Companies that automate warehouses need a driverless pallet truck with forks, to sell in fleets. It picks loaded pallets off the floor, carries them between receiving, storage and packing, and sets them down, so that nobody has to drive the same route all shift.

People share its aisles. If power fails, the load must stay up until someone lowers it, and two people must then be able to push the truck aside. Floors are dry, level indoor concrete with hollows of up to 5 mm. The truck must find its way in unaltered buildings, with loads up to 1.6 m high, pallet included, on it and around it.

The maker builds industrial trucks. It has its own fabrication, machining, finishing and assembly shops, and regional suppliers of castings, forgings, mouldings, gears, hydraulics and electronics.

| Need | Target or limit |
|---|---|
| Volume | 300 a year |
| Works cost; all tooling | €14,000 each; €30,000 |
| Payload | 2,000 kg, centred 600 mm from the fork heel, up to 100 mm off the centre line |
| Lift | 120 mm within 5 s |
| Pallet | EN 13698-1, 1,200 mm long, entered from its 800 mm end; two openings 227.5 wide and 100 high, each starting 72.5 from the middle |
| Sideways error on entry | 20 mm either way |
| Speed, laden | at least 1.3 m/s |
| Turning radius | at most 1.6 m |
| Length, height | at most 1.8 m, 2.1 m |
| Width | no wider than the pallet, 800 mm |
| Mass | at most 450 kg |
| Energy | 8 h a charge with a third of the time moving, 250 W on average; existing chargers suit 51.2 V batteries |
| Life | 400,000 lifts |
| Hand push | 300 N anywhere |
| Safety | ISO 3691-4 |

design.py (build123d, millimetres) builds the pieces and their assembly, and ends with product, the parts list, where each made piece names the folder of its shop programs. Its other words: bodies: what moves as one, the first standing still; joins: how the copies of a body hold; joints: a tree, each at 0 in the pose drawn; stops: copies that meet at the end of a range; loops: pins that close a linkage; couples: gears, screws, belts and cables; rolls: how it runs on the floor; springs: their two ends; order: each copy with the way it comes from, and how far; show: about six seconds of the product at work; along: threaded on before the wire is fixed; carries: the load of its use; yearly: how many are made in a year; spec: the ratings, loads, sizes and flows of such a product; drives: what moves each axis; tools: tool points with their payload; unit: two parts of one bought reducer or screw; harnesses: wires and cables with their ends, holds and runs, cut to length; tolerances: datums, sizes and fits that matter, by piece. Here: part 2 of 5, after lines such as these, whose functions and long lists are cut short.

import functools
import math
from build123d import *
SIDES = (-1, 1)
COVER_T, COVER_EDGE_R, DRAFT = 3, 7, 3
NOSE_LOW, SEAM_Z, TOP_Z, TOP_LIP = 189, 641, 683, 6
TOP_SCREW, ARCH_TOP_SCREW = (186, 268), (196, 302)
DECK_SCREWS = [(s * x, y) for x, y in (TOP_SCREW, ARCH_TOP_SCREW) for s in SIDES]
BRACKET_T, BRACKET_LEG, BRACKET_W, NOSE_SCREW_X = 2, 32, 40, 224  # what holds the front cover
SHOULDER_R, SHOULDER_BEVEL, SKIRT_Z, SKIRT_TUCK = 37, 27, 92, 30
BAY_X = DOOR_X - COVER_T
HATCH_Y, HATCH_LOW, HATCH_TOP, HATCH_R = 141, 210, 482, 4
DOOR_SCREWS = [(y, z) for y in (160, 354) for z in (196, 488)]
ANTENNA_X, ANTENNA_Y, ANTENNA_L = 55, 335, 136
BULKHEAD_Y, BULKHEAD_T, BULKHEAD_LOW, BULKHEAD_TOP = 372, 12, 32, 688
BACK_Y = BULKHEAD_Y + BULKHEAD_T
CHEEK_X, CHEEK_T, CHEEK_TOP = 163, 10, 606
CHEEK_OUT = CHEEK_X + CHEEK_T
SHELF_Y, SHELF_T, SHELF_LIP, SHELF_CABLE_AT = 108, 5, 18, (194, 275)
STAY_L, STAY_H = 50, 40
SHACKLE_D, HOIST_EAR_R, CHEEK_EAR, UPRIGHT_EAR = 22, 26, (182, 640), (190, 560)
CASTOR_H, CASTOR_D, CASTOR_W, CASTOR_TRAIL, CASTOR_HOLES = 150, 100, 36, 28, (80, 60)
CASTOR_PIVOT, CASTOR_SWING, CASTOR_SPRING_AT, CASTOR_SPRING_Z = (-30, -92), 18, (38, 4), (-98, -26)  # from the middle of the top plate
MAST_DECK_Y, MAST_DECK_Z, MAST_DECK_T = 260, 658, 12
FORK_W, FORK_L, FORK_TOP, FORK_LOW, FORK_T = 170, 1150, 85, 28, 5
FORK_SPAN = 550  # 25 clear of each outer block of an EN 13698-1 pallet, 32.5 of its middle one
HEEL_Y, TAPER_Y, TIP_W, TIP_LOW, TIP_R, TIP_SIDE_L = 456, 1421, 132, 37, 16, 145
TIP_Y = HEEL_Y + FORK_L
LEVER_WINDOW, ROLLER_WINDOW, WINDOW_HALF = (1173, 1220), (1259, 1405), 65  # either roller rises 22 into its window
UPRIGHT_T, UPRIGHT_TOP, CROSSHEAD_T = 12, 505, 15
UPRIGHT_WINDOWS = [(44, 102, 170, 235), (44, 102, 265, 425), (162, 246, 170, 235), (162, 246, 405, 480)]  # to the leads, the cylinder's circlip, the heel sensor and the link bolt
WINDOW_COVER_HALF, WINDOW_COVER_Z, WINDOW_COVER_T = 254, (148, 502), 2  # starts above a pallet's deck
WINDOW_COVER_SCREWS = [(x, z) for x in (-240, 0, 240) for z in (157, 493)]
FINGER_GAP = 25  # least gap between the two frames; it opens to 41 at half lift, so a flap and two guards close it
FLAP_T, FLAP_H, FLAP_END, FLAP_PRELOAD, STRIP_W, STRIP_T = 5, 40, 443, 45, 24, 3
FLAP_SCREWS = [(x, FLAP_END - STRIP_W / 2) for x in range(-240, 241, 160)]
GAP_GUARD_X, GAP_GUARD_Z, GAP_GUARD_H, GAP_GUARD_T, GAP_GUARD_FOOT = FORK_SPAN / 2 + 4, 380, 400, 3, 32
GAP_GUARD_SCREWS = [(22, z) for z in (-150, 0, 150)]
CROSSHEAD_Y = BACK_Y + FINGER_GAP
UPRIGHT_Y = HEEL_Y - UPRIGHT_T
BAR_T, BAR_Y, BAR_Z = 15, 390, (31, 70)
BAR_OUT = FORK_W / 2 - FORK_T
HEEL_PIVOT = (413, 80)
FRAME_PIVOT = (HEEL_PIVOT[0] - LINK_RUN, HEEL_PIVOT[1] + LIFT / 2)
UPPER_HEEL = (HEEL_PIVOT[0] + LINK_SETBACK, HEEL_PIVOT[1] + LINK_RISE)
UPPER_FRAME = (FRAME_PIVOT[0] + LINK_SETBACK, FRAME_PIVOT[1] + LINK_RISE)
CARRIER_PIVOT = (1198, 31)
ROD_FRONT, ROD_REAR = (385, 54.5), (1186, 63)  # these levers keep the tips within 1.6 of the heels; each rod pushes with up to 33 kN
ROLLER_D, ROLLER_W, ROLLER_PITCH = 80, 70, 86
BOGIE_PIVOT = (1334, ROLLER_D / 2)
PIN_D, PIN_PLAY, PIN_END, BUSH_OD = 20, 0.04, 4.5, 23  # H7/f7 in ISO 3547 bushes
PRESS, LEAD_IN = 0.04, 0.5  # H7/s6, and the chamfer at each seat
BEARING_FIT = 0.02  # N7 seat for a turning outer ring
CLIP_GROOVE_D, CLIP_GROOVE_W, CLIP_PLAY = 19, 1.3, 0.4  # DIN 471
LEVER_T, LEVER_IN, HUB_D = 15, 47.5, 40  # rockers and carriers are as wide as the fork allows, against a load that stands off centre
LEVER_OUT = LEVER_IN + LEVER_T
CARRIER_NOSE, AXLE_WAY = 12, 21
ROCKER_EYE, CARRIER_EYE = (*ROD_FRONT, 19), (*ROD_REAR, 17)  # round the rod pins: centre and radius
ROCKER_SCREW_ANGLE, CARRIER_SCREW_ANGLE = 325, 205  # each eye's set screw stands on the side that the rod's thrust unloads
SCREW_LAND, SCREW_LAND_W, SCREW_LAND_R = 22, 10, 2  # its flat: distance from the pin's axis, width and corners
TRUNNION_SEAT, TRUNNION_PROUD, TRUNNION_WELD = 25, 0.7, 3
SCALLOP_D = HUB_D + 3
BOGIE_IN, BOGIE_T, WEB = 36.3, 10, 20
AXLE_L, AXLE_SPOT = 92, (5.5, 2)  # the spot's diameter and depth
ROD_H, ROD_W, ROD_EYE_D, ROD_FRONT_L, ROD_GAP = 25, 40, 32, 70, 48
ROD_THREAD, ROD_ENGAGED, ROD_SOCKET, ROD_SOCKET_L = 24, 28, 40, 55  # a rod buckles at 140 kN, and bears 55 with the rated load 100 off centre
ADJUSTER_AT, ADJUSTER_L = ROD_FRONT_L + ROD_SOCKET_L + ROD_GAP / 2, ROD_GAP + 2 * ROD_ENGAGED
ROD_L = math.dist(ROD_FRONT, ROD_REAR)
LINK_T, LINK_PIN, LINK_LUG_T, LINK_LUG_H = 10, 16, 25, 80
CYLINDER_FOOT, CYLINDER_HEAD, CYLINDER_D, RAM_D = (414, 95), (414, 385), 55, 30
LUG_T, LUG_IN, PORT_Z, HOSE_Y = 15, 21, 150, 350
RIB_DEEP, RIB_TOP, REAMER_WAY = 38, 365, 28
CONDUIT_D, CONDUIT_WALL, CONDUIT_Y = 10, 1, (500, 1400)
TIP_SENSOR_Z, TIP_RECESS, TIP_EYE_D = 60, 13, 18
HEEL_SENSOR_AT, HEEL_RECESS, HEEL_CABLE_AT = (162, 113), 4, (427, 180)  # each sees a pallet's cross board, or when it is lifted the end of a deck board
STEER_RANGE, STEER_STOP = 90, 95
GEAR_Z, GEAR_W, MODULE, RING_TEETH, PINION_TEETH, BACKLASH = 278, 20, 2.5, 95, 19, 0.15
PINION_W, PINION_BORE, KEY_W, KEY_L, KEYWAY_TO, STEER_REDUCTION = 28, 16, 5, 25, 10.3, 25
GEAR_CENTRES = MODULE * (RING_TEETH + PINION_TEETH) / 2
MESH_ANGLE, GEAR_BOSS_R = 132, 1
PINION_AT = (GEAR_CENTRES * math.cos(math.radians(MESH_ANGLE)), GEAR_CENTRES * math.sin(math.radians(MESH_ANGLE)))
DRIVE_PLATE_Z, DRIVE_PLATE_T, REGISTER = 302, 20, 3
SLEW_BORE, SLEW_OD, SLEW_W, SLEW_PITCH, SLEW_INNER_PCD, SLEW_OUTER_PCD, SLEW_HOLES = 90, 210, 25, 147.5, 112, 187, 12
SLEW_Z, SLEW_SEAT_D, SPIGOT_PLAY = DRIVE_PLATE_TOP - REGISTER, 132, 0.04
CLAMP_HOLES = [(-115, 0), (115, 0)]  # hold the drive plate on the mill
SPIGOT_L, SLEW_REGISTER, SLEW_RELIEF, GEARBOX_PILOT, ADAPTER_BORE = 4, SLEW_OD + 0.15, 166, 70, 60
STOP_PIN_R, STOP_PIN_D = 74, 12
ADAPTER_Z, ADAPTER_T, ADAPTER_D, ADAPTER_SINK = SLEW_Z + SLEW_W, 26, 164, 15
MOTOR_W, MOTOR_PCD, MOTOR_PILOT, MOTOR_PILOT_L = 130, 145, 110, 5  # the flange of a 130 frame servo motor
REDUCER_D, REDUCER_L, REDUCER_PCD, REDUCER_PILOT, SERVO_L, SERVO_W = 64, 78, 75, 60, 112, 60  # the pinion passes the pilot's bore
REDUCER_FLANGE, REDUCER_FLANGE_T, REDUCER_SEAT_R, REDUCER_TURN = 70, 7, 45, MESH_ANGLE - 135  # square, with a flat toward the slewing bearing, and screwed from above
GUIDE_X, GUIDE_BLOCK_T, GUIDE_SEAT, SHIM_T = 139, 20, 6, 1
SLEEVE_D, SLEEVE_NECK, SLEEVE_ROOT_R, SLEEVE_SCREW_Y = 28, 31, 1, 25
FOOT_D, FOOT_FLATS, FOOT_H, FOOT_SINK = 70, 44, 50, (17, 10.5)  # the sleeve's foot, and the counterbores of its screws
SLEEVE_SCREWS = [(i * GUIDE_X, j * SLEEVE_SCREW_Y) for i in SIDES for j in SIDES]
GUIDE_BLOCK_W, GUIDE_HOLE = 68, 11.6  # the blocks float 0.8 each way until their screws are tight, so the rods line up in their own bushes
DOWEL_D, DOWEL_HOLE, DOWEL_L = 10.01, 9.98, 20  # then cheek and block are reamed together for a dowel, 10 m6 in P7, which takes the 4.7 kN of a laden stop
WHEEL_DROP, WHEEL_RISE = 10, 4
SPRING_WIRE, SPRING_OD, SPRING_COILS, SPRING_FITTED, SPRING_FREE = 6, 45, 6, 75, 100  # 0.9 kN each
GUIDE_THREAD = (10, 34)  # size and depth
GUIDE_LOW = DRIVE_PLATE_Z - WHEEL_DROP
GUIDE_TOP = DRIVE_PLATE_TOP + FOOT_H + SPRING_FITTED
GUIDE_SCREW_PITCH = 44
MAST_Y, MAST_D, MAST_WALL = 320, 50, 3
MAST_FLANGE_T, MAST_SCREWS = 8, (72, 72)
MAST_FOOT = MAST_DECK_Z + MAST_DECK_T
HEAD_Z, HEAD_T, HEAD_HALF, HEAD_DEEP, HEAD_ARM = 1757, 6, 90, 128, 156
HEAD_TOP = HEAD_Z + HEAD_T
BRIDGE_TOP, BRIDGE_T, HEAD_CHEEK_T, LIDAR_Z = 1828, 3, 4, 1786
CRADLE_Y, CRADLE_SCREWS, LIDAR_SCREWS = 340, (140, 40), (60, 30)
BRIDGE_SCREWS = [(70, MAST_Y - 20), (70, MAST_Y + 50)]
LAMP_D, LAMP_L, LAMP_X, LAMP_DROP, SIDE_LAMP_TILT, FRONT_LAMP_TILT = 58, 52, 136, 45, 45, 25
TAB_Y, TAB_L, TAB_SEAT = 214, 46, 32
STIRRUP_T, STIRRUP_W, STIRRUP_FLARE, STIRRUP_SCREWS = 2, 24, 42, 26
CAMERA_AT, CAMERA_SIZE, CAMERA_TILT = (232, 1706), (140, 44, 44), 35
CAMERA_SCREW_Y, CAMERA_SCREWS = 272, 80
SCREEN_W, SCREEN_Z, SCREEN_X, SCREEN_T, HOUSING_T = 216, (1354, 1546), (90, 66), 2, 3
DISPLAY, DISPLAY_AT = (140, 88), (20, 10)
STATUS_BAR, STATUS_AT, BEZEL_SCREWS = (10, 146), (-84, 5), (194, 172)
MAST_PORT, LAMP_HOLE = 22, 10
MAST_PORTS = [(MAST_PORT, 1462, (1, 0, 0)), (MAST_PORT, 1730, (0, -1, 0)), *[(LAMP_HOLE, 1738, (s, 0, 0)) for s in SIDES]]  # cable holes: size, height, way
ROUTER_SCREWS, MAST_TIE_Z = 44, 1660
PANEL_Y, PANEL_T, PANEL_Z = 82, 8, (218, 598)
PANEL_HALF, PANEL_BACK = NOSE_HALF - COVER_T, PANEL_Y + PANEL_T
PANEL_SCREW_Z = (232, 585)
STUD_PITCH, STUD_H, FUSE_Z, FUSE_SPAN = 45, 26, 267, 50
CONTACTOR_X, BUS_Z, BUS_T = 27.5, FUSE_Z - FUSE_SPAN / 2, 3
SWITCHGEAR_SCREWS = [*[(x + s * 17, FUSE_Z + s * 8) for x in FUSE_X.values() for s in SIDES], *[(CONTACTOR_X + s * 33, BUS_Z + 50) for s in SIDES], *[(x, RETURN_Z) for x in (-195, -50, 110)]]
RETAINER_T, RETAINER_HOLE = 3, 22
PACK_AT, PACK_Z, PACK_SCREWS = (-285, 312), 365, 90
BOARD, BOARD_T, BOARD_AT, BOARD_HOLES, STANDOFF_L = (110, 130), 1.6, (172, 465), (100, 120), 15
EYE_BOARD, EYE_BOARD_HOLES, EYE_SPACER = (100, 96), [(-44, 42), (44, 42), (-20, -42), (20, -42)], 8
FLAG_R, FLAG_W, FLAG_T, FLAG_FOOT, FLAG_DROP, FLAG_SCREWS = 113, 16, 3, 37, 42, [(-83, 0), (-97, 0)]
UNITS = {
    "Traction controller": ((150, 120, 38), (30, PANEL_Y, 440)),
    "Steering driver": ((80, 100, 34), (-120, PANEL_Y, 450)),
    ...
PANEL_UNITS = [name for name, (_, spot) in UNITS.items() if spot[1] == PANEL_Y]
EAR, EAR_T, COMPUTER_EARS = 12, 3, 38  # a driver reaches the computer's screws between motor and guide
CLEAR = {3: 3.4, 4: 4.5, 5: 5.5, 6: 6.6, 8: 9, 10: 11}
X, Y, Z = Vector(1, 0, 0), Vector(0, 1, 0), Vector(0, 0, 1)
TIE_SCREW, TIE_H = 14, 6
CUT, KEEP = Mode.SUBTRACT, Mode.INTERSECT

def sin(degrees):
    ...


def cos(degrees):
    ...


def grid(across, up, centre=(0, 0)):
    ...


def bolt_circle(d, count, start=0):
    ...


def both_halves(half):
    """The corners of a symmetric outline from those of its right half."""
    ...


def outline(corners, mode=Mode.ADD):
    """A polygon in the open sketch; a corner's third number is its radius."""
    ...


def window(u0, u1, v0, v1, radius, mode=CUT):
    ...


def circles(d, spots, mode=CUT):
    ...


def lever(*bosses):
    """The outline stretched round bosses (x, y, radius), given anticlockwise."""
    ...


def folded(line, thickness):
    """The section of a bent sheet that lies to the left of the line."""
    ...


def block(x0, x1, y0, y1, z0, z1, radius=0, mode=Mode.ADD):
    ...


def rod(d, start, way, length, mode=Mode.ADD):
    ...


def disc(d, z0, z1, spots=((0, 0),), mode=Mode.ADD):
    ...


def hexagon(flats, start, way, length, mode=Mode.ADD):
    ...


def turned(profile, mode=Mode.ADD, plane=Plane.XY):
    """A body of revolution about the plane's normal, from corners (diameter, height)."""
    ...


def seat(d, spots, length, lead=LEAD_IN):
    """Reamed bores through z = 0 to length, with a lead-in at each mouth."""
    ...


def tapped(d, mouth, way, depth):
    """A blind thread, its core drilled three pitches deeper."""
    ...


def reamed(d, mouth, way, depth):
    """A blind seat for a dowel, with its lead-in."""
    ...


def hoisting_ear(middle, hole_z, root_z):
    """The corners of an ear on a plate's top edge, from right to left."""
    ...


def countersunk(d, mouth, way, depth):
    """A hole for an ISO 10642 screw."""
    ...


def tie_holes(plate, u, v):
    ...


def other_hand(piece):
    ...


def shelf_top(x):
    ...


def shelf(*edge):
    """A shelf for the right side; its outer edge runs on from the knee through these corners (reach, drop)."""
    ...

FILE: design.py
def make_left_shelf():
    blank = shelf((SHOULDER_BEVEL, SHOULDER_BEVEL, 2 * SHELF_T), (SHOULDER_BEVEL, shelf_top(BAY_X - SHOULDER_BEVEL) - HATCH_TOP))
    with BuildPart() as plate:  # its leg takes the door's upper screws
        add(blank)
        for y, z in DOOR_SCREWS[1::2]:
            rod(4, (BAY_X, y, z), -X, SHELF_T, CUT)
    return other_hand(plate.part)


def make_cover_stay():
    with BuildPart() as stay:  # backs the rear end of the front cover's side
        with BuildSketch():
            outline([(0, 0), (STAY_L, 0), (STAY_L, STAY_H, 5), (15, STAY_H, 10)])
        extrude(amount=SHELF_T)
    return stay.part


def make_mast_deck():
    with BuildPart() as deck:
        with BuildSketch():
            outline(both_halves([(ARCH_TOP_SCREW[0] + 10, MAST_DECK_Y, 8), (ARCH_TOP_SCREW[0] + 10, BULKHEAD_Y)]))
            circles(MAST_D - 2 * MAST_WALL, [(0, MAST_Y)])
            circles(24, [(s * ANTENNA_X, ANTENNA_Y) for s in SIDES])
            circles(8, grid(*MAST_SCREWS, (0, MAST_Y)))
            circles(5, DECK_SCREWS)
        extrude(amount=MAST_DECK_T)
    return deck.part


def make_cylinder_foot_lug():
    y, z = CYLINDER_FOOT
    with BuildPart() as lug:  # runs up the bulkhead as a rib, which takes the cylinder's moment
        with BuildSketch():
            outline([(BACK_Y, BULKHEAD_LOW + 8), (y + 24, z - 24, 16), (y + 24, z + 22, 16), (BACK_Y + RIB_DEEP, z + 70, 40), (BACK_Y + RIB_DEEP, 240, 40), (BACK_Y + 8, RIB_TOP, 4), (BACK_Y, RIB_TOP)])
        extrude(amount=LUG_T)
        seat(PIN_D, [CYLINDER_FOOT], LUG_T)
    return lug.part


def make_gap_guard():
    with BuildPart() as guard:  # closes the gap between the two frames at the side, 4 clear of the fork frame
        with BuildSketch():
            folded([(0, HEEL_Y - BACK_Y - 1), (0, 0, 2 * GAP_GUARD_T), (GAP_GUARD_FOOT, 0)], GAP_GUARD_T)
        extrude(amount=GAP_GUARD_H / 2, both=True)
        for x, z in GAP_GUARD_SCREWS:
            rod(CLEAR[5] + 0.5, (x, 0, z), Y, GAP_GUARD_T, CUT)
    return guard.part


# ---------------------------------------------------------------- Fork frame


def make_fork():
    half, flat, under = FORK_W / 2, FORK_W / 2 - 3 * FORK_T, FORK_TOP - FORK_T
    near, far = ROLLER_WINDOW
    with BuildPart() as fork:
        with BuildSketch(Plane.XZ.offset(-UPRIGHT_Y)):
            folded(both_halves([(half, FORK_LOW), (half, FORK_TOP, 2 * FORK_T)]), FORK_T)
        extrude(amount=UPRIGHT_Y - TAPER_Y)
        for s in SIDES:  # the sensor cable leaves here
            block(s * half - 3 * FORK_T, s * half + 3 * FORK_T, BAR_Y, HEEL_Y + 30, 0, FORK_TOP, mode=CUT)
        with BuildSketch(Plane.XY.offset(under)):  # the tongue that roofs the tip, past a bend relief
            outline(both_halves([(flat, TAPER_Y), (flat, TAPER_Y + FORK_T), (half - 1, TAPER_Y + FORK_T), (TIP_W / 2 - 0.5, TIP_Y - 0.5, TIP_R)]))
        extrude(amount=FORK_T)
        with BuildSketch(Plane.XY.offset(under)):
            window(-WINDOW_HALF, WINDOW_HALF, *LEVER_WINDOW, 4, Mode.ADD)
            outline(both_halves([(WINDOW_HALF - 3, near, 6), (WINDOW_HALF - 3, far - 40, 20), (WINDOW_HALF - 13, far, 6)]))
        extrude(amount=FORK_T, mode=CUT)
        with BuildSketch(Plane.YZ):  # the carrier's pin goes in here
            with Locations((CARRIER_PIVOT[0], CARRIER_PIVOT[1] - 10)):
                SlotCenterToCenter(20, 29, rotation=90)
        extrude(amount=half, both=True, mode=CUT)
    return fork.part


def tip_flank():
    """The outside of the tip's right flank: x along it, y up."""
    start = Vector(FORK_W / 2, TAPER_Y + 0.6)
    way = (Vector(TIP_W / 2, TIP_Y) - start).normalized()
    return Plane(start, way, way.cross(Z))


def make_fork_tip_side():
    with BuildPart() as side:
        with BuildSketch():
            outline([(0, FORK_LOW), (TIP_SIDE_L, TIP_LOW), (TIP_SIDE_L, FORK_TOP - FORK_T), (0, FORK_TOP - FORK_T)])
        extrude(amount=FORK_T)
    return side.part


def make_fork_nose():
    end = tip_flank().from_local_coords((TIP_SIDE_L, 0))
    with BuildPart() as nose:
        with BuildSketch(Plane.XY.offset(TIP_LOW)):
            folded(both_halves([(end.X, end.Y), (TIP_W / 2, TIP_Y, TIP_R)]), FORK_T)
        extrude(amount=FORK_TOP - FORK_T - TIP_LOW)
        rod(TIP_EYE_D, (0, TIP_Y, TIP_SENSOR_Z), -Y, FORK_T, CUT)  # the tip sensor looks through this
    return nose.part


def make_tip_sensor_lug():
    with BuildPart() as lug:  # holds the sensor well behind the nose, clear of what the fork rams
        with BuildSketch():
            outline(both_halves([(15, TIP_SENSOR_Z - 14, 6), (15, FORK_TOP - FORK_T)]))
            circles(12, [(0, TIP_SENSOR_Z)])  # M12 x 1
        extrude(amount=FORK_T)
    return lug.part


def make_side_bar():
    """One plate carries the carrier's pin and the heel pin, so that their distance holds."""
    (y, z), (low, high) = CARRIER_PIVOT, BAR_Z
    with BuildPart() as bar:
        with BuildSketch():
            outline([(BAR_Y, low + 24), (BAR_Y + 24, low), (y - 150, low), (y - 130, z - 17), (y + 14, z - 17, 12), (y + 32, low), (TAPER_Y - 5, low), (TAPER_Y - 5, high),
                     (UPRIGHT_Y, high, 8), (UPRIGHT_Y, UPRIGHT_TOP), (CROSSHEAD_Y, UPRIGHT_TOP), (CROSSHEAD_Y, HEEL_PIVOT[1] + 60, 20), (BAR_Y, HEEL_PIVOT[1] + 15, 20)])
            circles(REAMER_WAY, [CYLINDER_HEAD])  # way in for the head lugs' reamer and for their pin
            circles(15, [UPPER_HEEL])  # way in for the link lug's tap and for the link bolt's key
            circles(LAMP_HOLE, [HEEL_CABLE_AT])  # the heel sensor's lead
        extrude(amount=BAR_T)
        seat(PIN_D, [HEEL_PIVOT, CARRIER_PIVOT], BAR_T)
    return bar.part


def make_link_lug():
    deep = UPRIGHT_Y - CROSSHEAD_Y
    with BuildPart() as lug:  # brings the upper link's bolt in line with the cheek
        block(-deep / 2, deep / 2, -LINK_LUG_H, 0, -LINK_LUG_T / 2, LINK_LUG_T / 2)
        disc(12, -LINK_LUG_T, LINK_LUG_T, [(UPPER_HEEL[0] - CROSSHEAD_Y - deep / 2, UPPER_HEEL[1] - UPRIGHT_TOP)], CUT)
    return lug.part


def make_fork_upright():
    half = FORK_SPAN / 2
    with BuildPart() as upright:
        with BuildSketch():
            outline(both_halves([(half, FORK_TOP), (half, UPRIGHT_TOP), *hoisting_ear(*UPRIGHT_EAR, UPRIGHT_TOP)]))
            circles(SHACKLE_D, both_halves([UPRIGHT_EAR]))
            for inner, outer, low, high in UPRIGHT_WINDOWS:
                for s in SIDES:
                    window(s * inner, s * outer, low, high, 12)
            circles(5, WINDOW_COVER_SCREWS)
            circles(12, both_halves([HEEL_SENSOR_AT]))  # M12 x 1
            circles(22, [(PACK_AT[0] + PACK_SCREWS / 2, PACK_Z)])  # way in for the power pack's inner screw
            tie_holes("Fork upright", 0, 2)
        extrude(amount=UPRIGHT_T)
    return upright.part


def make_window_cover():
    with BuildPart() as cover:  # keeps hands and goods out of the upright's windows
        with BuildSketch():
            window(-WINDOW_COVER_HALF, WINDOW_COVER_HALF, *WINDOW_COVER_Z, 8, Mode.ADD)
            circles(CLEAR[5] + 0.5, WINDOW_COVER_SCREWS)
        extrude(amount=WINDOW_COVER_T)
    return cover.part


def make_crosshead():
    half, outer, inner = FORK_SPAN / 2, UPRIGHT_EAR[0] + HOIST_EAR_R + 1, UPRIGHT_EAR[0] - HOIST_EAR_R - 1
    ear_notch = [(outer, HEEL_Y), (outer, UPRIGHT_Y - 1), (inner, UPRIGHT_Y - 1), (inner, HEEL_Y)]
    with BuildPart() as crosshead:
        with BuildSketch():
            outline(both_halves([(half, CROSSHEAD_Y, 4), (half, HEEL_Y, 4), *ear_notch]))
            circles(5, FLAP_SCREWS)
        extrude(amount=CROSSHEAD_T)
    return crosshead.part


def make_gap_flap():
    with BuildPart() as flap:  # formed 45 degrees flatter than it sits, it presses on the bulkhead and wipes along it, so that no hand gets between the frames
        with BuildSketch(Plane.YZ):
            folded([(BACK_Y, FLAP_H), (BACK_Y, 0, FINGER_GAP - 1), (FLAP_END, 0)], FLAP_T)
        extrude(amount=FORK_SPAN / 2, both=True)
        disc(CLEAR[5] + 0.5, 0, FLAP_T, FLAP_SCREWS, CUT)
    return flap.part


def make_flap_strip():
    with BuildPart() as strip:
        with BuildSketch():
            window(-FORK_SPAN / 2, FORK_SPAN / 2, FLAP_END - STRIP_W, FLAP_END, 3, Mode.ADD)
            circles(CLEAR[5] + 0.5, FLAP_SCREWS)
        extrude(amount=STRIP_T)
    return strip.part


def make_cylinder_head_lug():
    y, z = CYLINDER_HEAD
    with BuildPart() as lug:
        with BuildSketch():
            outline([(CROSSHEAD_Y, UPRIGHT_TOP), (CROSSHEAD_Y, z + 40, 10), (y - 22, z + 14, 16), (y - 22, z - 22, 16), (UPRIGHT_Y, z - 22), (UPRIGHT_Y, UPRIGHT_TOP)])
        extrude(amount=LUG_T)
        seat(PIN_D, [CYLINDER_HEAD], LUG_T)
    return lug.part


def make_cable_tube():
    with BuildPart() as tube:  # keeps the tip sensor's cable off the rod and the rollers
        disc(CONDUIT_D, 0, CONDUIT_Y[1] - CONDUIT_Y[0])
        Hole(CONDUIT_D / 2 - CONDUIT_WALL)
    return tube.part


# ---------------------------------------------------------------- Lift linkage


def screw_land(eye, angle):
    """A flat on a rod pin's eye, square to the set screw."""
    with Locations(Pos(*eye[:2]) * Rot(0, 0, angle)):
        lever((0, 0, eye[2]), *[(SCREW_LAND - SCREW_LAND_R, s * SCREW_LAND_W / 2, SCREW_LAND_R) for s in SIDES])


def make_rocker_plate():
    with BuildPart() as plate:
        with BuildSketch():
            lever((*FRAME_PIVOT, 19), ROCKER_EYE, (*HEEL_PIVOT, 24))
            screw_land(ROCKER_EYE, ROCKER_SCREW_ANGLE)
            circles(58, [HEEL_PIVOT], Mode.ADD)
            circles(HUB_D + 0.4, [HEEL_PIVOT])
        extrude(amount=LEVER_T)
        seat(BUSH_OD, [FRAME_PIVOT], LEVER_T)
        seat(PIN_D, [ROD_FRONT], LEVER_T)
        rod(6, (*ROD_FRONT, LEVER_T / 2), X.rotate(Axis.Z, ROCKER_SCREW_ANGLE), SCREW_LAND, CUT)  # set screw
    return plate.part


def bushed_tube(d, length):
    with BuildPart() as tube:
        disc(d, 0, length)
        seat(BUSH_OD, [(0, 0)], length)
    return tube.part


def make_rocker_hub():
    return bushed_tube(HUB_D, 2 * LEVER_OUT)


def make_rod_eye():
    return bushed_tube(ROD_EYE_D, 2 * LEVER_IN - 2)


def rod_half(length):
    """Flat bar, coped for its eye at the origin."""
    with BuildPart() as bar:
        block(ROD_EYE_D / 2 - 5, length, -ROD_H / 2, ROD_H / 2, -ROD_W / 2, ROD_W / 2)
        disc(ROD_EYE_D, -ROD_W, ROD_W, mode=CUT)
    return bar.part


def make_front_rod():
    blank = rod_half(ROD_FRONT_L)
    with BuildPart() as bar:  # the scallop clears the rocker's hub
        add(blank)
        disc(SCALLOP_D, -ROD_W, ROD_W, [(HEEL_PIVOT[0] - ROD_FRONT[0], HEEL_PIVOT[1] - ROD_FRONT[1])], CUT)
    return bar.part


def make_rear_rod():
    return rod_half(round(ROD_L) - ROD_FRONT_L - ROD_GAP - 2 * ROD_SOCKET_L)


def rod_socket():
    """Square bar, welded to a rod's end and tapped for the adjuster; its mouth is at z = 0."""
    with BuildPart() as socket:
        block(-ROD_SOCKET / 2, ROD_SOCKET / 2, -ROD_SOCKET / 2, ROD_SOCKET / 2, -ROD_SOCKET_L, 0)
        tapped(ROD_THREAD, (0, 0, 0), -Z, ROD_ENGAGED + 6)
    return socket.part


def make_front_rod_socket():
    return rod_socket()  # left-hand thread


def make_rear_rod_socket():
    return rod_socket()


def make_upper_link():
    with BuildPart() as link:
        with BuildSketch():
            lever((*UPPER_FRAME, 17), (*UPPER_HEEL, 17))
        extrude(amount=LINK_T)
        seat(LINK_PIN + 2, [UPPER_FRAME, UPPER_HEEL], LINK_T)
    return link.part


def make_carrier_arm():
    with BuildPart() as arm:
        with BuildSketch():
            lever((CARRIER_PIVOT[0] - CARRIER_NOSE, CARRIER_PIVOT[1] + 5, 20), (*CARRIER_PIVOT, 17), (*BOGIE_PIVOT, 20), CARRIER_EYE)  # the nose takes the rod's thrust on the pivot
            screw_land(CARRIER_EYE, CARRIER_SCREW_ANGLE)
            circles(AXLE_WAY, [(BOGIE_PIVOT[0] - ROLLER_PITCH / 2, BOGIE_PIVOT[1])])  # way in for the front roller's axle
        extrude(amount=LEVER_T)
        seat(BUSH_OD, [CARRIER_PIVOT, BOGIE_PIVOT], LEVER_T)
        seat(PIN_D, [ROD_REAR], LEVER_T)
        rod(6, (*ROD_REAR, LEVER_T / 2), X.rotate(Axis.Z, CARRIER_SCREW_ANGLE), SCREW_LAND, CUT)  # set screw
    return arm.part


def make_carrier_web():
    with BuildPart() as web:
        Box(WEB, WEB, 2 * LEVER_IN)
    return web.part


def make_bogie_plate():
    end = ROLLER_PITCH / 2 + 20
    with BuildPart() as plate:
        with BuildSketch():
            RectangleRounded(2 * end, 38, 12)
        extrude(amount=BOGIE_T)
        seat(PIN_D, [(s * ROLLER_PITCH / 2, 0) for s in SIDES], BOGIE_T)
        seat(TRUNNION_SEAT, [(0, 0)], BOGIE_T)
        for s in SIDES:  # set screws
            rod(5, (s * end, 0, BOGIE_T / 2), -s * X, 20, CUT)
    return plate.part


def plain_pin(d, length):
    turned([(0, -length / 2), (d - 2, -length / 2), (d, 1 - length / 2), (d, length / 2 - 1), (d - 2, length / 2), (0, length / 2)])


def clipped_pin(half_grip):
    """A pivot pin with a DIN 471 groove at each end."""
    with BuildPart() as pin:
        plain_pin(PIN_D - PIN_PLAY, 2 * (half_grip + PIN_END))
        for s in SIDES:
            near, far = s * (half_grip + CLIP_PLAY), s * (half_grip + CLIP_PLAY + CLIP_GROOVE_W)
            turned([(CLIP_GROOVE_D, near), (PIN_D + 1, near), (PIN_D + 1, far), (CLIP_GROOVE_D, far)], CUT)
    return pin.part


def make_fork_pin():
    return clipped_pin(BAR_OUT)


def make_frame_pin():
    return clipped_pin(LEVER_OUT)


def make_cylinder_pin():
    return clipped_pin(LUG_IN + LUG_T)


def make_rod_pin():
    with BuildPart() as pin:  # ends flush, to pass between the side bars
        plain_pin(PIN_D - PIN_PLAY, 2 * LEVER_OUT)
    return pin.part


def make_roller_axle():
    with BuildPart() as axle:
        plain_pin(PIN_D, AXLE_L)
        for s in SIDES:  # the set screws stand in these
            rod(AXLE_SPOT[0], (PIN_D / 2, 0, s * (BOGIE_IN + BOGIE_T / 2)), -X, AXLE_SPOT[1], CUT)
    return axle.part


def make_bogie_trunnion():
    running, shoulder = PIN_D - PIN_PLAY, BOGIE_T + TRUNNION_PROUD
    with BuildPart() as pin:  # welded flush into the bogie plate from inside; its shoulder, wider than the carrier's bush, takes the side thrust
        turned([(0, 0), (TRUNNION_SEAT - 2 * TRUNNION_WELD, 0), (TRUNNION_SEAT - PIN_PLAY, TRUNNION_WELD), (TRUNNION_SEAT - PIN_PLAY, shoulder), (running, shoulder),
                (running, shoulder + LEVER_T - 1), (running - 2, shoulder + LEVER_T), (0, shoulder + LEVER_T)])
    return pin.part


# ---------------------------------------------------------------- Steered drive


def gear_outline(teeth):
    """Involute teeth at 20 degrees, one of them on +x."""
    pitch = MODULE * teeth / 2
    base, tip, root = pitch * cos(20), pitch + MODULE, pitch - 1.25 * MODULE
    involute = lambda r: math.degrees(math.sqrt(max((r / base) ** 2 - 1, 0)) - math.acos(min(base / r, 1)))
    half = lambda r: 90 / teeth - math.degrees(BACKLASH / 2 / pitch) + involute(pitch) - involute(r)
    polar = lambda r, angle: Vector(r * cos(angle), r * sin(angle))
    radii = [max(base, root) + (tip - max(base, root)) * k / 4 for k in range(5)]
    edges = []
    for middle in (360 * k / teeth for k in range(teeth)):
        for s in SIDES:
            edges.append(Edge.make_spline([polar(r, middle + s * half(r)) for r in radii]))
            if base > root:
                edges.append(Edge.make_line(polar(root, middle + s * half(root)), polar(base, middle + s * half(root))))
        edges.append(Edge.make_three_point_arc(polar(tip, middle - half(tip)), polar(tip, middle), polar(tip, middle + half(tip))))
        edges.append(Edge.make_three_point_arc(polar(root, middle + half(root)), polar(root, middle + 180 / teeth), polar(root, middle + 360 / teeth - half(root))))
    return Face(Wire.combine(edges)[0])


def make_ring_gear():
    boss, spigot = SLEW_Z - GEAR_Z, SLEW_BORE - SPIGOT_PLAY
    with BuildPart() as gear:  # the teeth of both gears are induction hardened, and run in open-gear grease
        extrude(gear_outline(RING_TEETH), amount=GEAR_W, dir=Z)
        turned([(0, 0), (SLEW_SEAT_D + 10, 0), (SLEW_SEAT_D + 10, GEAR_W), (SLEW_SEAT_D, GEAR_W, GEAR_BOSS_R), (SLEW_SEAT_D, boss), (spigot, boss), (spigot, boss + SPIGOT_L - 1), (spigot - 2, boss + SPIGOT_L), (0, boss + SPIGOT_L)])
        seat(GEARBOX_PILOT, [(0, 0)], boss + SPIGOT_L, 1)
        disc(CLEAR[8], 0, boss, bolt_circle(SLEW_INNER_PCD, SLEW_HOLES), CUT)
        seat(STOP_PIN_D, [(0, -STOP_PIN_R)], GEAR_W)
        for x, y in FLAG_SCREWS:
            tapped(4, (x, y, 0), Z, 9)
    return gear.part


def make_steering_flag():
    with BuildPart() as flag:  # hangs under the ring gear, and gives the zero switch two square edges
        with BuildSketch(Plane.XZ):
            folded([(FLAG_FOOT - FLAG_R, 0), (-FLAG_R, 0, 2 * FLAG_T), (-FLAG_R, -FLAG_DROP)], FLAG_T)
        extrude(amount=FLAG_W / 2, both=True)
        disc(CLEAR[4], -FLAG_T, 0, FLAG_SCREWS, CUT)
    return flag.part


def make_steering_pinion():
    with BuildPart() as pinion:
        extrude(gear_outline(PINION_TEETH), amount=PINION_W, dir=Z)
        seat(PINION_BORE, [(0, 0)], PINION_W)
        block(0, KEYWAY_TO, -KEY_W / 2, KEY_W / 2, 0, PINION_W, mode=CUT)  # DIN 6885 keyway
    return pinion.part


def stop_sector():
    """Half the angle of the sector in which the steering's stop pin runs."""
    return STEER_STOP + math.degrees(math.asin(STOP_PIN_D / 2 / STOP_PIN_R))

def drive_plate_outline():
    with BuildSketch() as flat:
        lever((0, 0, 116), (*PINION_AT, REDUCER_SEAT_R))
        with PolarLocations(GEAR_CENTRES + REDUCER_FLANGE / 2, 1, MESH_ANGLE):  # flush with the reducer's flange where the lift hose passes
            Rectangle(REDUCER_SEAT_R, 2 * REDUCER_SEAT_R, align=(Align.MIN, Align.CENTER), mode=CUT)
        RectangleRounded(2 * GUIDE_X + FOOT_FLATS, FOOT_D + 14, 8)
        fillet([corner for corner in flat.vertices() if abs(abs(corner.Y) - FOOT_D / 2 - 7) < 0.01 and abs(corner.X) < GUIDE_X], 16)
        with BuildSketch(mode=CUT):
            Circle(STOP_PIN_R + 7)
            outline([(0, 0), *both_halves([(200 * sin(stop_sector()), -200 * cos(stop_sector())), (200, 200)])], CUT)
            Circle(SLEW_SEAT_D / 2 + 2)
    return flat.sketch


def make_drive_plate():
    flat = drive_plate_outline()
    with BuildPart() as plate:
        extrude(flat, amount=DRIVE_PLATE_T)
        for d, floor, spot in [(SLEW_REGISTER, DRIVE_PLATE_T - REGISTER, (0, 0)), (REDUCER_PILOT, 0, PINION_AT), *[(SLEEVE_D, 0, (s * GUIDE_X, 0)) for s in SIDES]]:
            turned([(0, floor), (d, floor), (d, DRIVE_PLATE_T - LEAD_IN), (d + 2 * LEAD_IN, DRIVE_PLATE_T), (0, DRIVE_PLATE_T)], CUT, Plane((*spot, 0)))
        disc(SLEW_RELIEF, DRIVE_PLATE_T - REGISTER - 2, DRIVE_PLATE_T, mode=CUT)  # clears the inner ring
        disc(8, 0, DRIVE_PLATE_T, bolt_circle(SLEW_OUTER_PCD, SLEW_HOLES, 15), CUT)
        disc(CLEAR[5], 0, DRIVE_PLATE_T, CLAMP_HOLES, CUT)
        for x, y in bolt_circle(REDUCER_PCD, 4, REDUCER_TURN):
            tapped(5, (PINION_AT[0] + x, PINION_AT[1] + y, DRIVE_PLATE_T), -Z, 12)
        disc(CLEAR[10], 0, DRIVE_PLATE_T, SLEEVE_SCREWS, CUT)
        disc(FOOT_SINK[0], 0, FOOT_SINK[1], SLEEVE_SCREWS, CUT)
    return plate.part


def make_motor_adapter():
    spigot = SLEW_BORE - SPIGOT_PLAY
    with BuildPart() as adapter:
        turned([(ADAPTER_BORE, -SPIGOT_L), (spigot - 2, -SPIGOT_L), (spigot, 1 - SPIGOT_L), (spigot, 0), (SLEW_SEAT_D, 0), (SLEW_SEAT_D, SPIGOT_L), (ADAPTER_D, SPIGOT_L), (ADAPTER_D, ADAPTER_T),
                (MOTOR_PILOT + 2, ADAPTER_T), (MOTOR_PILOT, ADAPTER_T - 1), (MOTOR_PILOT, ADAPTER_T - MOTOR_PILOT_L - 1), (ADAPTER_BORE, ADAPTER_T - MOTOR_PILOT_L - 1)])
        with Locations((0, 0, ADAPTER_T)):
            with PolarLocations(SLEW_INNER_PCD / 2, SLEW_HOLES):
                CounterBoreHole(CLEAR[8] / 2, 7.5, ADAPTER_SINK)
            with PolarLocations(MOTOR_PCD / 2, 4, 45):
                Hole(4)
    return adapter.part


def make_guide_sleeve():
    top, shoulder, spigot = GUIDE_TOP - WHEEL_RISE - DRIVE_PLATE_Z, DRIVE_PLATE_T + FOOT_H, SLEEVE_D - SPIGOT_PLAY
    with BuildPart() as sleeve:  # its screwed foot takes the 500 N m of a laden stop, and the laden frame stands on its top
        turned([(0, 0), (spigot - 1, 0), (spigot, 0.5), (spigot, DRIVE_PLATE_T), (FOOT_D, DRIVE_PLATE_T), (FOOT_D, shoulder),
                (SLEEVE_NECK, shoulder, SLEEVE_ROOT_R), (SLEEVE_NECK, top - 1), (SLEEVE_NECK - 2, top), (0, top)])
        block(-FOOT_FLATS / 2, FOOT_FLATS / 2, -FOOT_D, FOOT_D, 0, top, mode=KEEP)
        seat(BUSH_OD, [(0, 0)], top)
        for s in SIDES:
            tapped(10, (0, s * SLEEVE_SCREW_Y, DRIVE_PLATE_T), Z, 19)
    return sleeve.part


def make_guide_rod():
    length = GUIDE_TOP - GUIDE_LOW + 2 * GUIDE_SEAT
    with BuildPart() as guide:
        plain_pin(PIN_D - PIN_PLAY, length)
        for s in SIDES:
            tapped(GUIDE_THREAD[0], (0, 0, s * length / 2), -s * Z, GUIDE_THREAD[1])
    return guide.part


def make_suspension_spring():
    with BuildPart() as spring:
        disc(SPRING_OD, 0, SPRING_FITTED)
        Hole(SPRING_OD / 2 - SPRING_WIRE)
    return spring.part


def guide_block_outline():
    back, half = CHEEK_X - SHIM_T - GUIDE_X, GUIDE_BLOCK_W / 2
    with BuildSketch() as flat:
        outline([(back, -half), (back, half), (0, half, 8), (-14, 12, 8), (-14, -12, 8), (0, -half, 8)])
    return flat.sketch


def make_guide_block():
    flat, floor = guide_block_outline(), GUIDE_BLOCK_T - GUIDE_SEAT
    with BuildPart() as holder:  # the upper one is drawn down on the rod by its screw, and so preloads the spring
        extrude(flat, amount=GUIDE_BLOCK_T)
        turned([(0, floor), (PIN_D, floor), (PIN_D, GUIDE_BLOCK_T - LEAD_IN), (PIN_D + 2 * LEAD_IN, GUIDE_BLOCK_T), (0, GUIDE_BLOCK_T)], CUT)  # the rod's seat takes the braking force
        disc(CLEAR[10], 0, floor, mode=CUT)
        for s in SIDES:
            tapped(10, (CHEEK_X - SHIM_T - GUIDE_X, s * GUIDE_SCREW_PITCH / 2, GUIDE_BLOCK_T / 2), -X, 17)
        reamed(DOWEL_HOLE, (CHEEK_X - SHIM_T - GUIDE_X, 0, GUIDE_BLOCK_T / 2), -X, DOWEL_L - CHEEK_T)
    return holder.part


def make_guide_shim():
    with BuildPart() as shim:  # 0.5 to 1.5 thick, by the gauged width between the welded cheeks
        with BuildSketch():
            RectangleRounded(GUIDE_BLOCK_W, GUIDE_BLOCK_T, 2)
            circles(CLEAR[10], [(s * GUIDE_SCREW_PITCH / 2, 0) for s in SIDES])
            circles(round(DOWEL_D) + 3, [(0, 0)])
        extrude(amount=SHIM_T)
    return shim.part


# ---------------------------------------------------------------- Mast and head


def screen_face():
    """The sloping face of the screen housing: x along the truck, y up the slope."""
    slope = Vector(SCREEN_X[1] - SCREEN_X[0], 0, SCREEN_Z[1] - SCREEN_Z[0]).normalized()
    return Plane((sum(SCREEN_X) / 2, MAST_Y, sum(SCREEN_Z) / 2), Y, Y.cross(slope))


def lamp_seats():
    """Where the three stirrups are screwed on: z toward the lamp, x along its pivot."""
    rise = Vector(0, -sin(FRONT_LAMP_TILT), cos(FRONT_LAMP_TILT))
    return [*[Plane((s * LAMP_X, MAST_Y, HEAD_Z), -s * Y, -Z) for s in SIDES], Plane(Vector(0, TAB_Y, HEAD_Z) + rise * TAB_SEAT, X, X.cross(rise))]


def make_mast_tube():
    with BuildPart() as tube:
        disc(MAST_D, MAST_FOOT + 2, HEAD_Z)
        disc(MAST_D - 2 * MAST_WALL, MAST_FOOT, HEAD_Z, mode=CUT)
        for d, z, way in MAST_PORTS:
            rod(d, (0, 0, z), way, MAST_D, CUT)
        for s in SIDES:  # a tie through these bears the loom's weight
            rod(5, (0, 0, MAST_TIE_Z), (s * sin(14), cos(14), 0), MAST_D, CUT)
    return tube.part


def make_mast_flange():
    with BuildPart() as flange:
        with BuildSketch():
            RectangleRounded(MAST_SCREWS[0] + 24, MAST_SCREWS[1] + 24, 10)
            Circle(MAST_D / 2 + 0.2, mode=CUT)
            circles(24, [(s * ANTENNA_X, ANTENNA_Y - MAST_Y) for s in SIDES])
        extrude(amount=MAST_FLANGE_T)
        for x, y in grid(*MAST_SCREWS):
            countersunk(8, (x, y, MAST_FLANGE_T), -Z, MAST_FLANGE_T)
    return flange.part


def make_head_plate():
    front, back, arm = MAST_Y - HEAD_DEEP / 2, MAST_Y + HEAD_DEEP / 2, 24
    with BuildPart() as plate:
        with BuildSketch(Plane.XY.offset(HEAD_Z)):
            outline(both_halves([(HEAD_HALF, front, 6), (HEAD_HALF, MAST_Y - arm, 6), (HEAD_ARM, MAST_Y - arm, 6), (HEAD_ARM, MAST_Y + arm, 6), (HEAD_HALF, MAST_Y + arm, 6), (HEAD_HALF, back, 6)]))
            circles(MAST_D - 2 * MAST_WALL, [(0, MAST_Y)])
            circles(CLEAR[4], [(s * x, y) for s in SIDES for x, y in BRIDGE_SCREWS])
            circles(4, [(s * CAMERA_SCREWS / 2, CAMERA_SCREW_Y) for s in SIDES])
        extrude(amount=HEAD_T)
        with BuildSketch(Plane.YZ):  # the tab that carries the front lamp
            folded([(TAB_Y - TAB_L * sin(FRONT_LAMP_TILT), HEAD_Z + TAB_L * cos(FRONT_LAMP_TILT)), (TAB_Y, HEAD_Z, HEAD_T + 8), (front, HEAD_Z)], HEAD_T)
        extrude(amount=arm, both=True)
        for plane in lamp_seats():
            for s in SIDES:
                rod(4, plane.from_local_coords((s * STIRRUP_SCREWS / 2, 0, 0)), -plane.z_dir, HEAD_T, CUT)
        rod(LAMP_HOLE, lamp_seats()[2].origin, -lamp_seats()[2].z_dir, HEAD_T, CUT)  # the lamp's cable
    return plate.part


def make_head_cheek():
    high = BRIDGE_TOP - HEAD_TOP
    with BuildPart() as cheek:
        with BuildSketch(Plane.XZ):
            folded([(HEAD_HALF - 28, 0), (HEAD_HALF, 0, 2 * HEAD_CHEEK_T), (HEAD_HALF, high, 2 * HEAD_CHEEK_T), (HEAD_HALF - 28, high)], HEAD_CHEEK_T)
        extrude(amount=HEAD_DEEP / 2, both=True)
        for s in SIDES:  # drilled alike at both ends, so that it serves on either side
            disc(4, 0, HEAD_CHEEK_T, [(x, s * (y - MAST_Y)) for x, y in BRIDGE_SCREWS], CUT)
            disc(4, high - HEAD_CHEEK_T, high, [(x, s * (y - MAST_Y)) for x, y in grid(*CRADLE_SCREWS, (0, CRADLE_Y))[2:]], CUT)
            rod(CLEAR[3], (HEAD_HALF, s * ROUTER_SCREWS / 2, high / 2), -X, HEAD_CHEEK_T, CUT)
    return cheek.part


def make_lidar_cradle():
    with BuildPart() as cradle:
        with BuildSketch(Plane.XZ):
            folded(both_halves([(-80, BRIDGE_TOP), (-52, BRIDGE_TOP, BRIDGE_T), (-52, LIDAR_Z - BRIDGE_T, 2 * BRIDGE_T)]), BRIDGE_T)
        extrude(amount=28, both=True)
        disc(CLEAR[4], LIDAR_Z - BRIDGE_T, BRIDGE_TOP + BRIDGE_T, grid(*CRADLE_SCREWS) + grid(*LIDAR_SCREWS), CUT)
        block(-19, 19, -40, -21, LIDAR_Z - BRIDGE_T, LIDAR_Z, 3, CUT)  # room for the lidar's plugs
    return cradle.part


def make_lamp_stirrup():
    half = LAMP_D / 2 + 1 + STIRRUP_T
    with BuildPart() as stirrup:
        with BuildSketch(Plane.XZ):
            folded(both_halves([(-half, LAMP_DROP + 9), (-half, 0, 2 * STIRRUP_T)]), STIRRUP_T)
        extrude(amount=STIRRUP_FLARE, both=True)
        with BuildSketch(Plane.YZ):  # the legs widen toward the lamp
            outline(both_halves([(STIRRUP_W / 2, -1), (STIRRUP_W / 2, 8), (STIRRUP_FLARE / 2, LAMP_DROP - 10, 8), (STIRRUP_W / 2, LAMP_DROP + 8, 8)]))
        extrude(amount=half, both=True, mode=KEEP)
        rod(CLEAR[5], (-half, 0, LAMP_DROP), X, 2 * half, CUT)
        disc(CLEAR[4], 0, STIRRUP_T, [(s * STIRRUP_SCREWS / 2, 0) for s in SIDES], CUT)
        disc(LAMP_HOLE + 1, 0, STIRRUP_T, mode=CUT)  # clears the grommet
    return stirrup.part


def make_camera_stirrup():
    half, ahead, drop = CAMERA_SIZE[0] / 2 + STIRRUP_T, CAMERA_AT[0] - CAMERA_SCREW_Y, CAMERA_AT[1] - HEAD_Z
    corner = lambda u, v: (ahead + u * cos(CAMERA_TILT) - v * sin(CAMERA_TILT), drop + u * sin(CAMERA_TILT) + v * cos(CAMERA_TILT), 5)
    with BuildPart() as stirrup:
        with BuildSketch(Plane.XZ):
            folded(both_halves([(half, -100), (half, 0, 2 * STIRRUP_T)]), STIRRUP_T)
        extrude(amount=100, both=True)
        with BuildSketch(Plane.YZ):  # each leg ends in a cheek that covers the camera's end
            outline([(14, 1), (-14, 1), (-14, -12), corner(20, 20), corner(-20, 20), corner(-20, -20), corner(20, -20), (14, -12)])
        extrude(amount=half, both=True, mode=KEEP)
        rod(CLEAR[5], (-half, ahead, drop), X, 2 * half, CUT)
        disc(CLEAR[4], -STIRRUP_T, 0, [(s * CAMERA_SCREWS / 2, 0) for s in SIDES], CUT)
    return stirrup.part


def make_screen_housing():
    face, back, half = screen_face().offset(-SCREEN_T), MAST_D / 2, SCREEN_W / 2
    low, high = SCREEN_Z[0] + SCREEN_T + 0.5, SCREEN_Z[1] - SCREEN_T - 0.5
    with BuildPart() as housing:
        with BuildSketch(Plane((0, MAST_Y, low), -Y, Z)):
            folded(both_halves([(-half, 2 * SCREEN_X[0]), (-half, back, 2 * HOUSING_T)]), HOUSING_T)
        extrude(amount=high - low)
        split(bisect_by=face.offset(-0.5), keep=Keep.BOTTOM)
        with BuildSketch(face):  # bend reliefs for the tabs
            for s in SIDES:
                window(-SCREEN_W, SCREEN_W, s * (BEZEL_SCREWS[1] / 2 - 5 - HOUSING_T), s * SCREEN_W, 1, Mode.ADD)
        extrude(amount=-2 * HOUSING_T, mode=CUT)
        for x, y in grid(*BEZEL_SCREWS):  # four tabs take the bezel's screws
            s = math.copysign(1, x)
            with BuildSketch(Plane(face.from_local_coords((0, y)), s * Y, -s * face.y_dir)):
                folded([(half, -12), (half, 0, 2 * HOUSING_T), (half - 16, 0)], HOUSING_T)
            extrude(amount=5, both=True)
            rod(3, face.from_local_coords((x, y)), -face.z_dir, HOUSING_T, CUT)
        d, z, way = MAST_PORTS[0]
        rod(d, (0, MAST_Y, z), way, back + HOUSING_T, CUT)
    return housing.part


def make_screen_bezel():
    face, (low, high) = screen_face(), SCREEN_Z
    with BuildPart() as bezel:
        with BuildSketch(Plane.XZ.offset(-MAST_Y)):
            folded([(MAST_D / 2 + 0.5, low), (SCREEN_X[0], low, 2 * SCREEN_T), (SCREEN_X[1], high, 2 * SCREEN_T), (MAST_D / 2 + 0.5, high)], SCREEN_T)
        extrude(amount=SCREEN_W / 2, both=True)
        with BuildSketch(face):
            with Locations(DISPLAY_AT):
                RectangleRounded(*DISPLAY, 2)
            with Locations(STATUS_AT):
                RectangleRounded(*STATUS_BAR, 4)
            circles(CLEAR[3], grid(*BEZEL_SCREWS), Mode.ADD)
        extrude(amount=-SCREEN_T, mode=CUT)
    return bezel.part


# ---------------------------------------------------------------- Electrical carriers and boards


def unit_ears(name):
    width, height, _ = UNITS[name][0]
    hand = -1 if name == "Safety controller" else 1
    return [(COMPUTER_EARS if name == "Computer" else hand * s * (width / 2 - 8), s * (height + EAR) / 2) for s in SIDES]


def unit_plane(name):
    spot = UNITS[name][1]
    return Plane(spot, -Y, -X) if spot[0] == -CHEEK_OUT else Plane(spot, X, -Y)


def unit_holes(name, u, v):
    spots = [tuple(unit_plane(name).from_local_coords(ear)) for ear in unit_ears(name)]
    return [(spot[u], spot[v]) for spot in spots]


def make_controller_plate():
    with BuildPart() as plate:  # also the heat sink of the drivers
        with BuildSketch():
            window(-PANEL_HALF, PANEL_HALF, *PANEL_Z, 5, Mode.ADD)
            for s in SIDES:  # horns that bear the top cover when it is leant on
                window(s * 155, s * 180, PANEL_Z[1] - 10, TOP_Z - COVER_T - 1, 6, Mode.ADD)
            for s in SIDES:  # cables and air
                window(s * 184, s * (PANEL_HALF - PANEL_T), 236, 340, 12)
                window(s * 184, s * (PANEL_HALF - PANEL_T), 536, 586, 12)
            window(-152, -96, 555, 586, 12)
            window(22, 115, 556, PANEL_Z[1] + 20, 12)
            circles(CLEAR[6], [(s * (CHEEK_X + CHEEK_T / 2), z) for s in SIDES for z in PANEL_SCREW_Z])
            circles(4, [hole for name in PANEL_UNITS for hole in unit_holes(name, 0, 2)] + SWITCHGEAR_SCREWS)
            tie_holes("Controller plate", 0, 2)
        extrude(amount=PANEL_T)
        for s in SIDES:
            tapped(4, (s * NOSE_SCREW_X, PANEL_Z[1], PANEL_T / 2), -Y, 9.5)
    return plate.part


def bus_bar(studs):
    with BuildPart() as bar:
        with BuildSketch():
            window(-10, (studs - 1) * STUD_PITCH + 10, -9, 9, 3, Mode.ADD)
            circles(7, [(k * STUD_PITCH, 0) for k in range(studs)])
        extrude(amount=BUS_T)
    return bar.part


def make_live_bus_bar():
    return bus_bar(3)  # main fuse to control fuse and contactor


def make_switched_bus_bar():
    return bus_bar(4)  # contactor to the fuses of the three drives


def make_battery_retainer():
    with BuildPart() as angle:
        with BuildSketch(Plane.YZ):
            folded([(-32, 0), (0, 0, 2 * RETAINER_T), (0, 32)], RETAINER_T)
        extrude(amount=15, both=True)
        disc(7, 0, RETAINER_T, [(0, -RETAINER_HOLE)], CUT)
        rod(7, (0, 0, RETAINER_HOLE), -Y, RETAINER_T, CUT)
    return angle.part


def make_distribution_board():
    with BuildPart() as board:  # fuses the 24 V branches, switches lamps and sounder, gathers the sensors
        with BuildSketch():
            Rectangle(*BOARD)
            circles(3.2, grid(*BOARD_HOLES))
        extrude(amount=BOARD_T)
    return board.part


def make_eye_board():
    with BuildPart() as board:  # fourteen green LEDs behind each lens
        with BuildSketch():
            Rectangle(*EYE_BOARD)
            circles(3.2, EYE_BOARD_HOLES)
        extrude(amount=BOARD_T)
    return board.part


# ---------------------------------------------------------------- Bought: standard parts


def make_screw(standard):
    kind, size = standard.split(" M")
    d, length = map(int, size.split("x"))
    shank = [(0, -length), (0.8 * d, -length), (d, 0.1 * d - length)]
    with BuildPart() as screw:
        if kind == "ISO4762":
            head, top = {3: 5.5, 4: 7, 5: 8.5, 6: 10, 8: 13, 10: 16}[d], d
            turned([*shank, (d, 0), (head, 0), (head, 0.9 * d), (head - 0.2 * d, top), (0, top)])
        elif kind == "ISO7380":
            top = 0.55 * d
            turned([*shank, (d, 0), (1.9 * d, 0), (1.9 * d, 0.08 * d), (1.35 * d, top, 0.5 * d), (0, top)])
        elif kind == "ISO10642":
            top = 0
            turned([*shank, (d, -0.62 * d), (2.24 * d, top), (0, top)])
        else:
            top = 0
            turned([*shank, (d, top), (0, top)])
        hexagon((0.75 if kind == "ISO4762" else 0.55) * d, (0, 0, top), -Z, 0.4 * d, CUT)
    return screw.part


def make_nut(d, flats, height):
    with BuildPart() as nut:
        hexagon(flats, (0, 0, 0), Z, height)
        Hole(d / 2)
    return nut.part


def make_ring(bore, outside, length):
    with BuildPart() as ring:
        disc(outside, 0, length)
        Hole(bore / 2)
    return ring.part


def make_bush(bore, outside, length):
    with BuildPart() as bush:
        turned([(bore + 0.6, 0), (outside - 0.7, 0), (outside, 1), (outside, length - 1), (outside - 0.7, length), (bore + 0.6, length), (bore, length - 0.3), (bore, 0.3)])
    return bush.part


def make_grommet(hole, length):
    with BuildPart() as grommet:
        turned([(hole - 2.4, 1.5), (hole + 4, 1.5), (hole + 4, 0), (hole + 0.4, 0), (hole + 0.4, 1 - length), (hole - 0.6, -length), (hole - 2.4, -length)])
    return grommet.part


def make_circlip():
    with BuildPart() as clip:
        with BuildSketch():
            circles(23.2, [(0, 0.5)], Mode.ADD)
            window(-5.8, 5.8, -12.4, -6, 1.5, Mode.ADD)
            Circle(CLIP_GROOVE_D / 2, mode=CUT)
            window(-1.8, 1.8, -16, 0, 1)
            circles(2, [(s * 3.8, -10.6) for s in SIDES])
        extrude(amount=1.2)
    return clip.part


def make_shoulder_screw():
    with BuildPart() as screw:
        turned([(0, -18), (10, -18), (12, -17), (12, 0), (LINK_PIN - 0.04, 0), (LINK_PIN - 0.04, 12), (24, 12), (24, 22), (22, 23), (0, 23)])
        hexagon(8, (0, 0, 23), -Z, 6, CUT)
    return screw.part


def make_stop_pin():
    with BuildPart() as pin:
        plain_pin(STOP_PIN_D + PRESS, 36)
    return pin.part


def make_guide_dowel():
    with BuildPart() as dowel:
        turned([(0, -DOWEL_L), (DOWEL_D - 1, -DOWEL_L), (DOWEL_D, 1.5 - DOWEL_L), (DOWEL_D, -0.5), (DOWEL_D - 1, 0), (6, 0), (6, -10), (0, -12)])
    return dowel.part


def make_standoff():
    with BuildPart() as standoff:
        hexagon(5.5, (0, 0, 0), Z, STANDOFF_L)
        disc(3, -6, 0)
        disc(3, STANDOFF_L - 6, STANDOFF_L, mode=CUT)
    return standoff.part


def make_rod_adjuster():
    with BuildPart() as stud:
        plain_pin(ROD_THREAD, ADJUSTER_L)
        hexagon(30, (0, 0, -6), Z, 12)
    return stud.part


def make_tie_mount():
    """A saddle: the cable runs along x over its bridge, the screw stands beside it."""
    with BuildPart() as mount:
        block(-6, 6, -TIE_SCREW - 5, 6, 0, 2, 2)
        block(-6, 6, -4, 4, 2, TIE_H)
        block(-3, 3, -4, 4, 2, 4, mode=CUT)
        disc(CLEAR[4], 0, 2, [(0, -TIE_SCREW)], CUT)
    return mount.part


# ---------------------------------------------------------------- Bought: wheels and drives


def make_load_roller():
    half, tight = ROLLER_W / 2, 47 - BEARING_FIT
    with BuildPart() as roller:  # seats for two 6204 bearings
        turned([(tight, -half), (ROLLER_D, -half, 4), (ROLLER_D, half, 4), (tight, half), (tight, half - 14), (41, half - 14), (41, 14 - half), (tight, 14 - half)])
    return roller.part


def make_castor_plate():
    with BuildPart() as plate:
        block(-50, 50, -40, 40, -6, 0, 8)
        turned([(0, -6), (66, -6), (66, -13), (20, -13), (20, -26.2), (28, -26.2), (24, -29), (0, -29)])
        disc(CLEAR[8], -6, 0, grid(*CASTOR_HOLES), CUT)
    return plate.part


def make_castor_fork():
    """The swivel head, with the swing arm's pivot and the pin that the arm stands against under the empty truck."""
    (y, z), inside = CASTOR_PIVOT, CASTOR_W / 2 + 7
    with BuildPart() as fork:
        disc(68, -20, -13.1)
        block(-inside - 5, inside + 5, -36, 28, -26, -20, 2)
        block(-49, 49, -7, 15, -26, -20, 6)
        for s in SIDES:
            with BuildSketch(Plane.YZ.offset(s * inside)):
                outline([(-34, -26), (y - 11, z - 11, 8), (y + 11, z - 11, 8), (-9, -26)])
            extrude(amount=s * 5)
            disc(10, CASTOR_SPRING_Z[1] - 4, CASTOR_SPRING_Z[1], [(s * CASTOR_SPRING_AT[0], CASTOR_SPRING_AT[1])])
        rod(10, (-inside, y, z), X, 2 * inside)
        rod(6, (-inside, y + 4, z + 22), X, 2 * inside)
        disc(20.1, -30, 0, mode=CUT)
    return fork.part


def make_castor_arm():
    (y, z), axle, inside, low = CASTOR_PIVOT, CASTOR_D / 2 - CASTOR_H, CASTOR_W / 2 + 2, CASTOR_SPRING_Z[0]
    with BuildPart() as arm:
        for s in SIDES:
            with BuildSketch(Plane.YZ.offset(s * inside)):
                lever((y, z, 10), (CASTOR_TRAIL, axle, 13))
                window(y - 9, y + 1, z, z + 27, 2, Mode.ADD)
                circles(10.1, [CASTOR_PIVOT])
            extrude(amount=s * 4.8)
            block(s * 36 - 13, s * 36 + 13, -7, 15, low - 6, low, 2)
            disc(10, low, low + 3, [(s * CASTOR_SPRING_AT[0], CASTOR_SPRING_AT[1])])
            hexagon(18, (s * (inside + 4.8), CASTOR_TRAIL, axle), s * X, 8)
        rod(12, (-inside, CASTOR_TRAIL, axle), X, 2 * inside)
    return arm.part
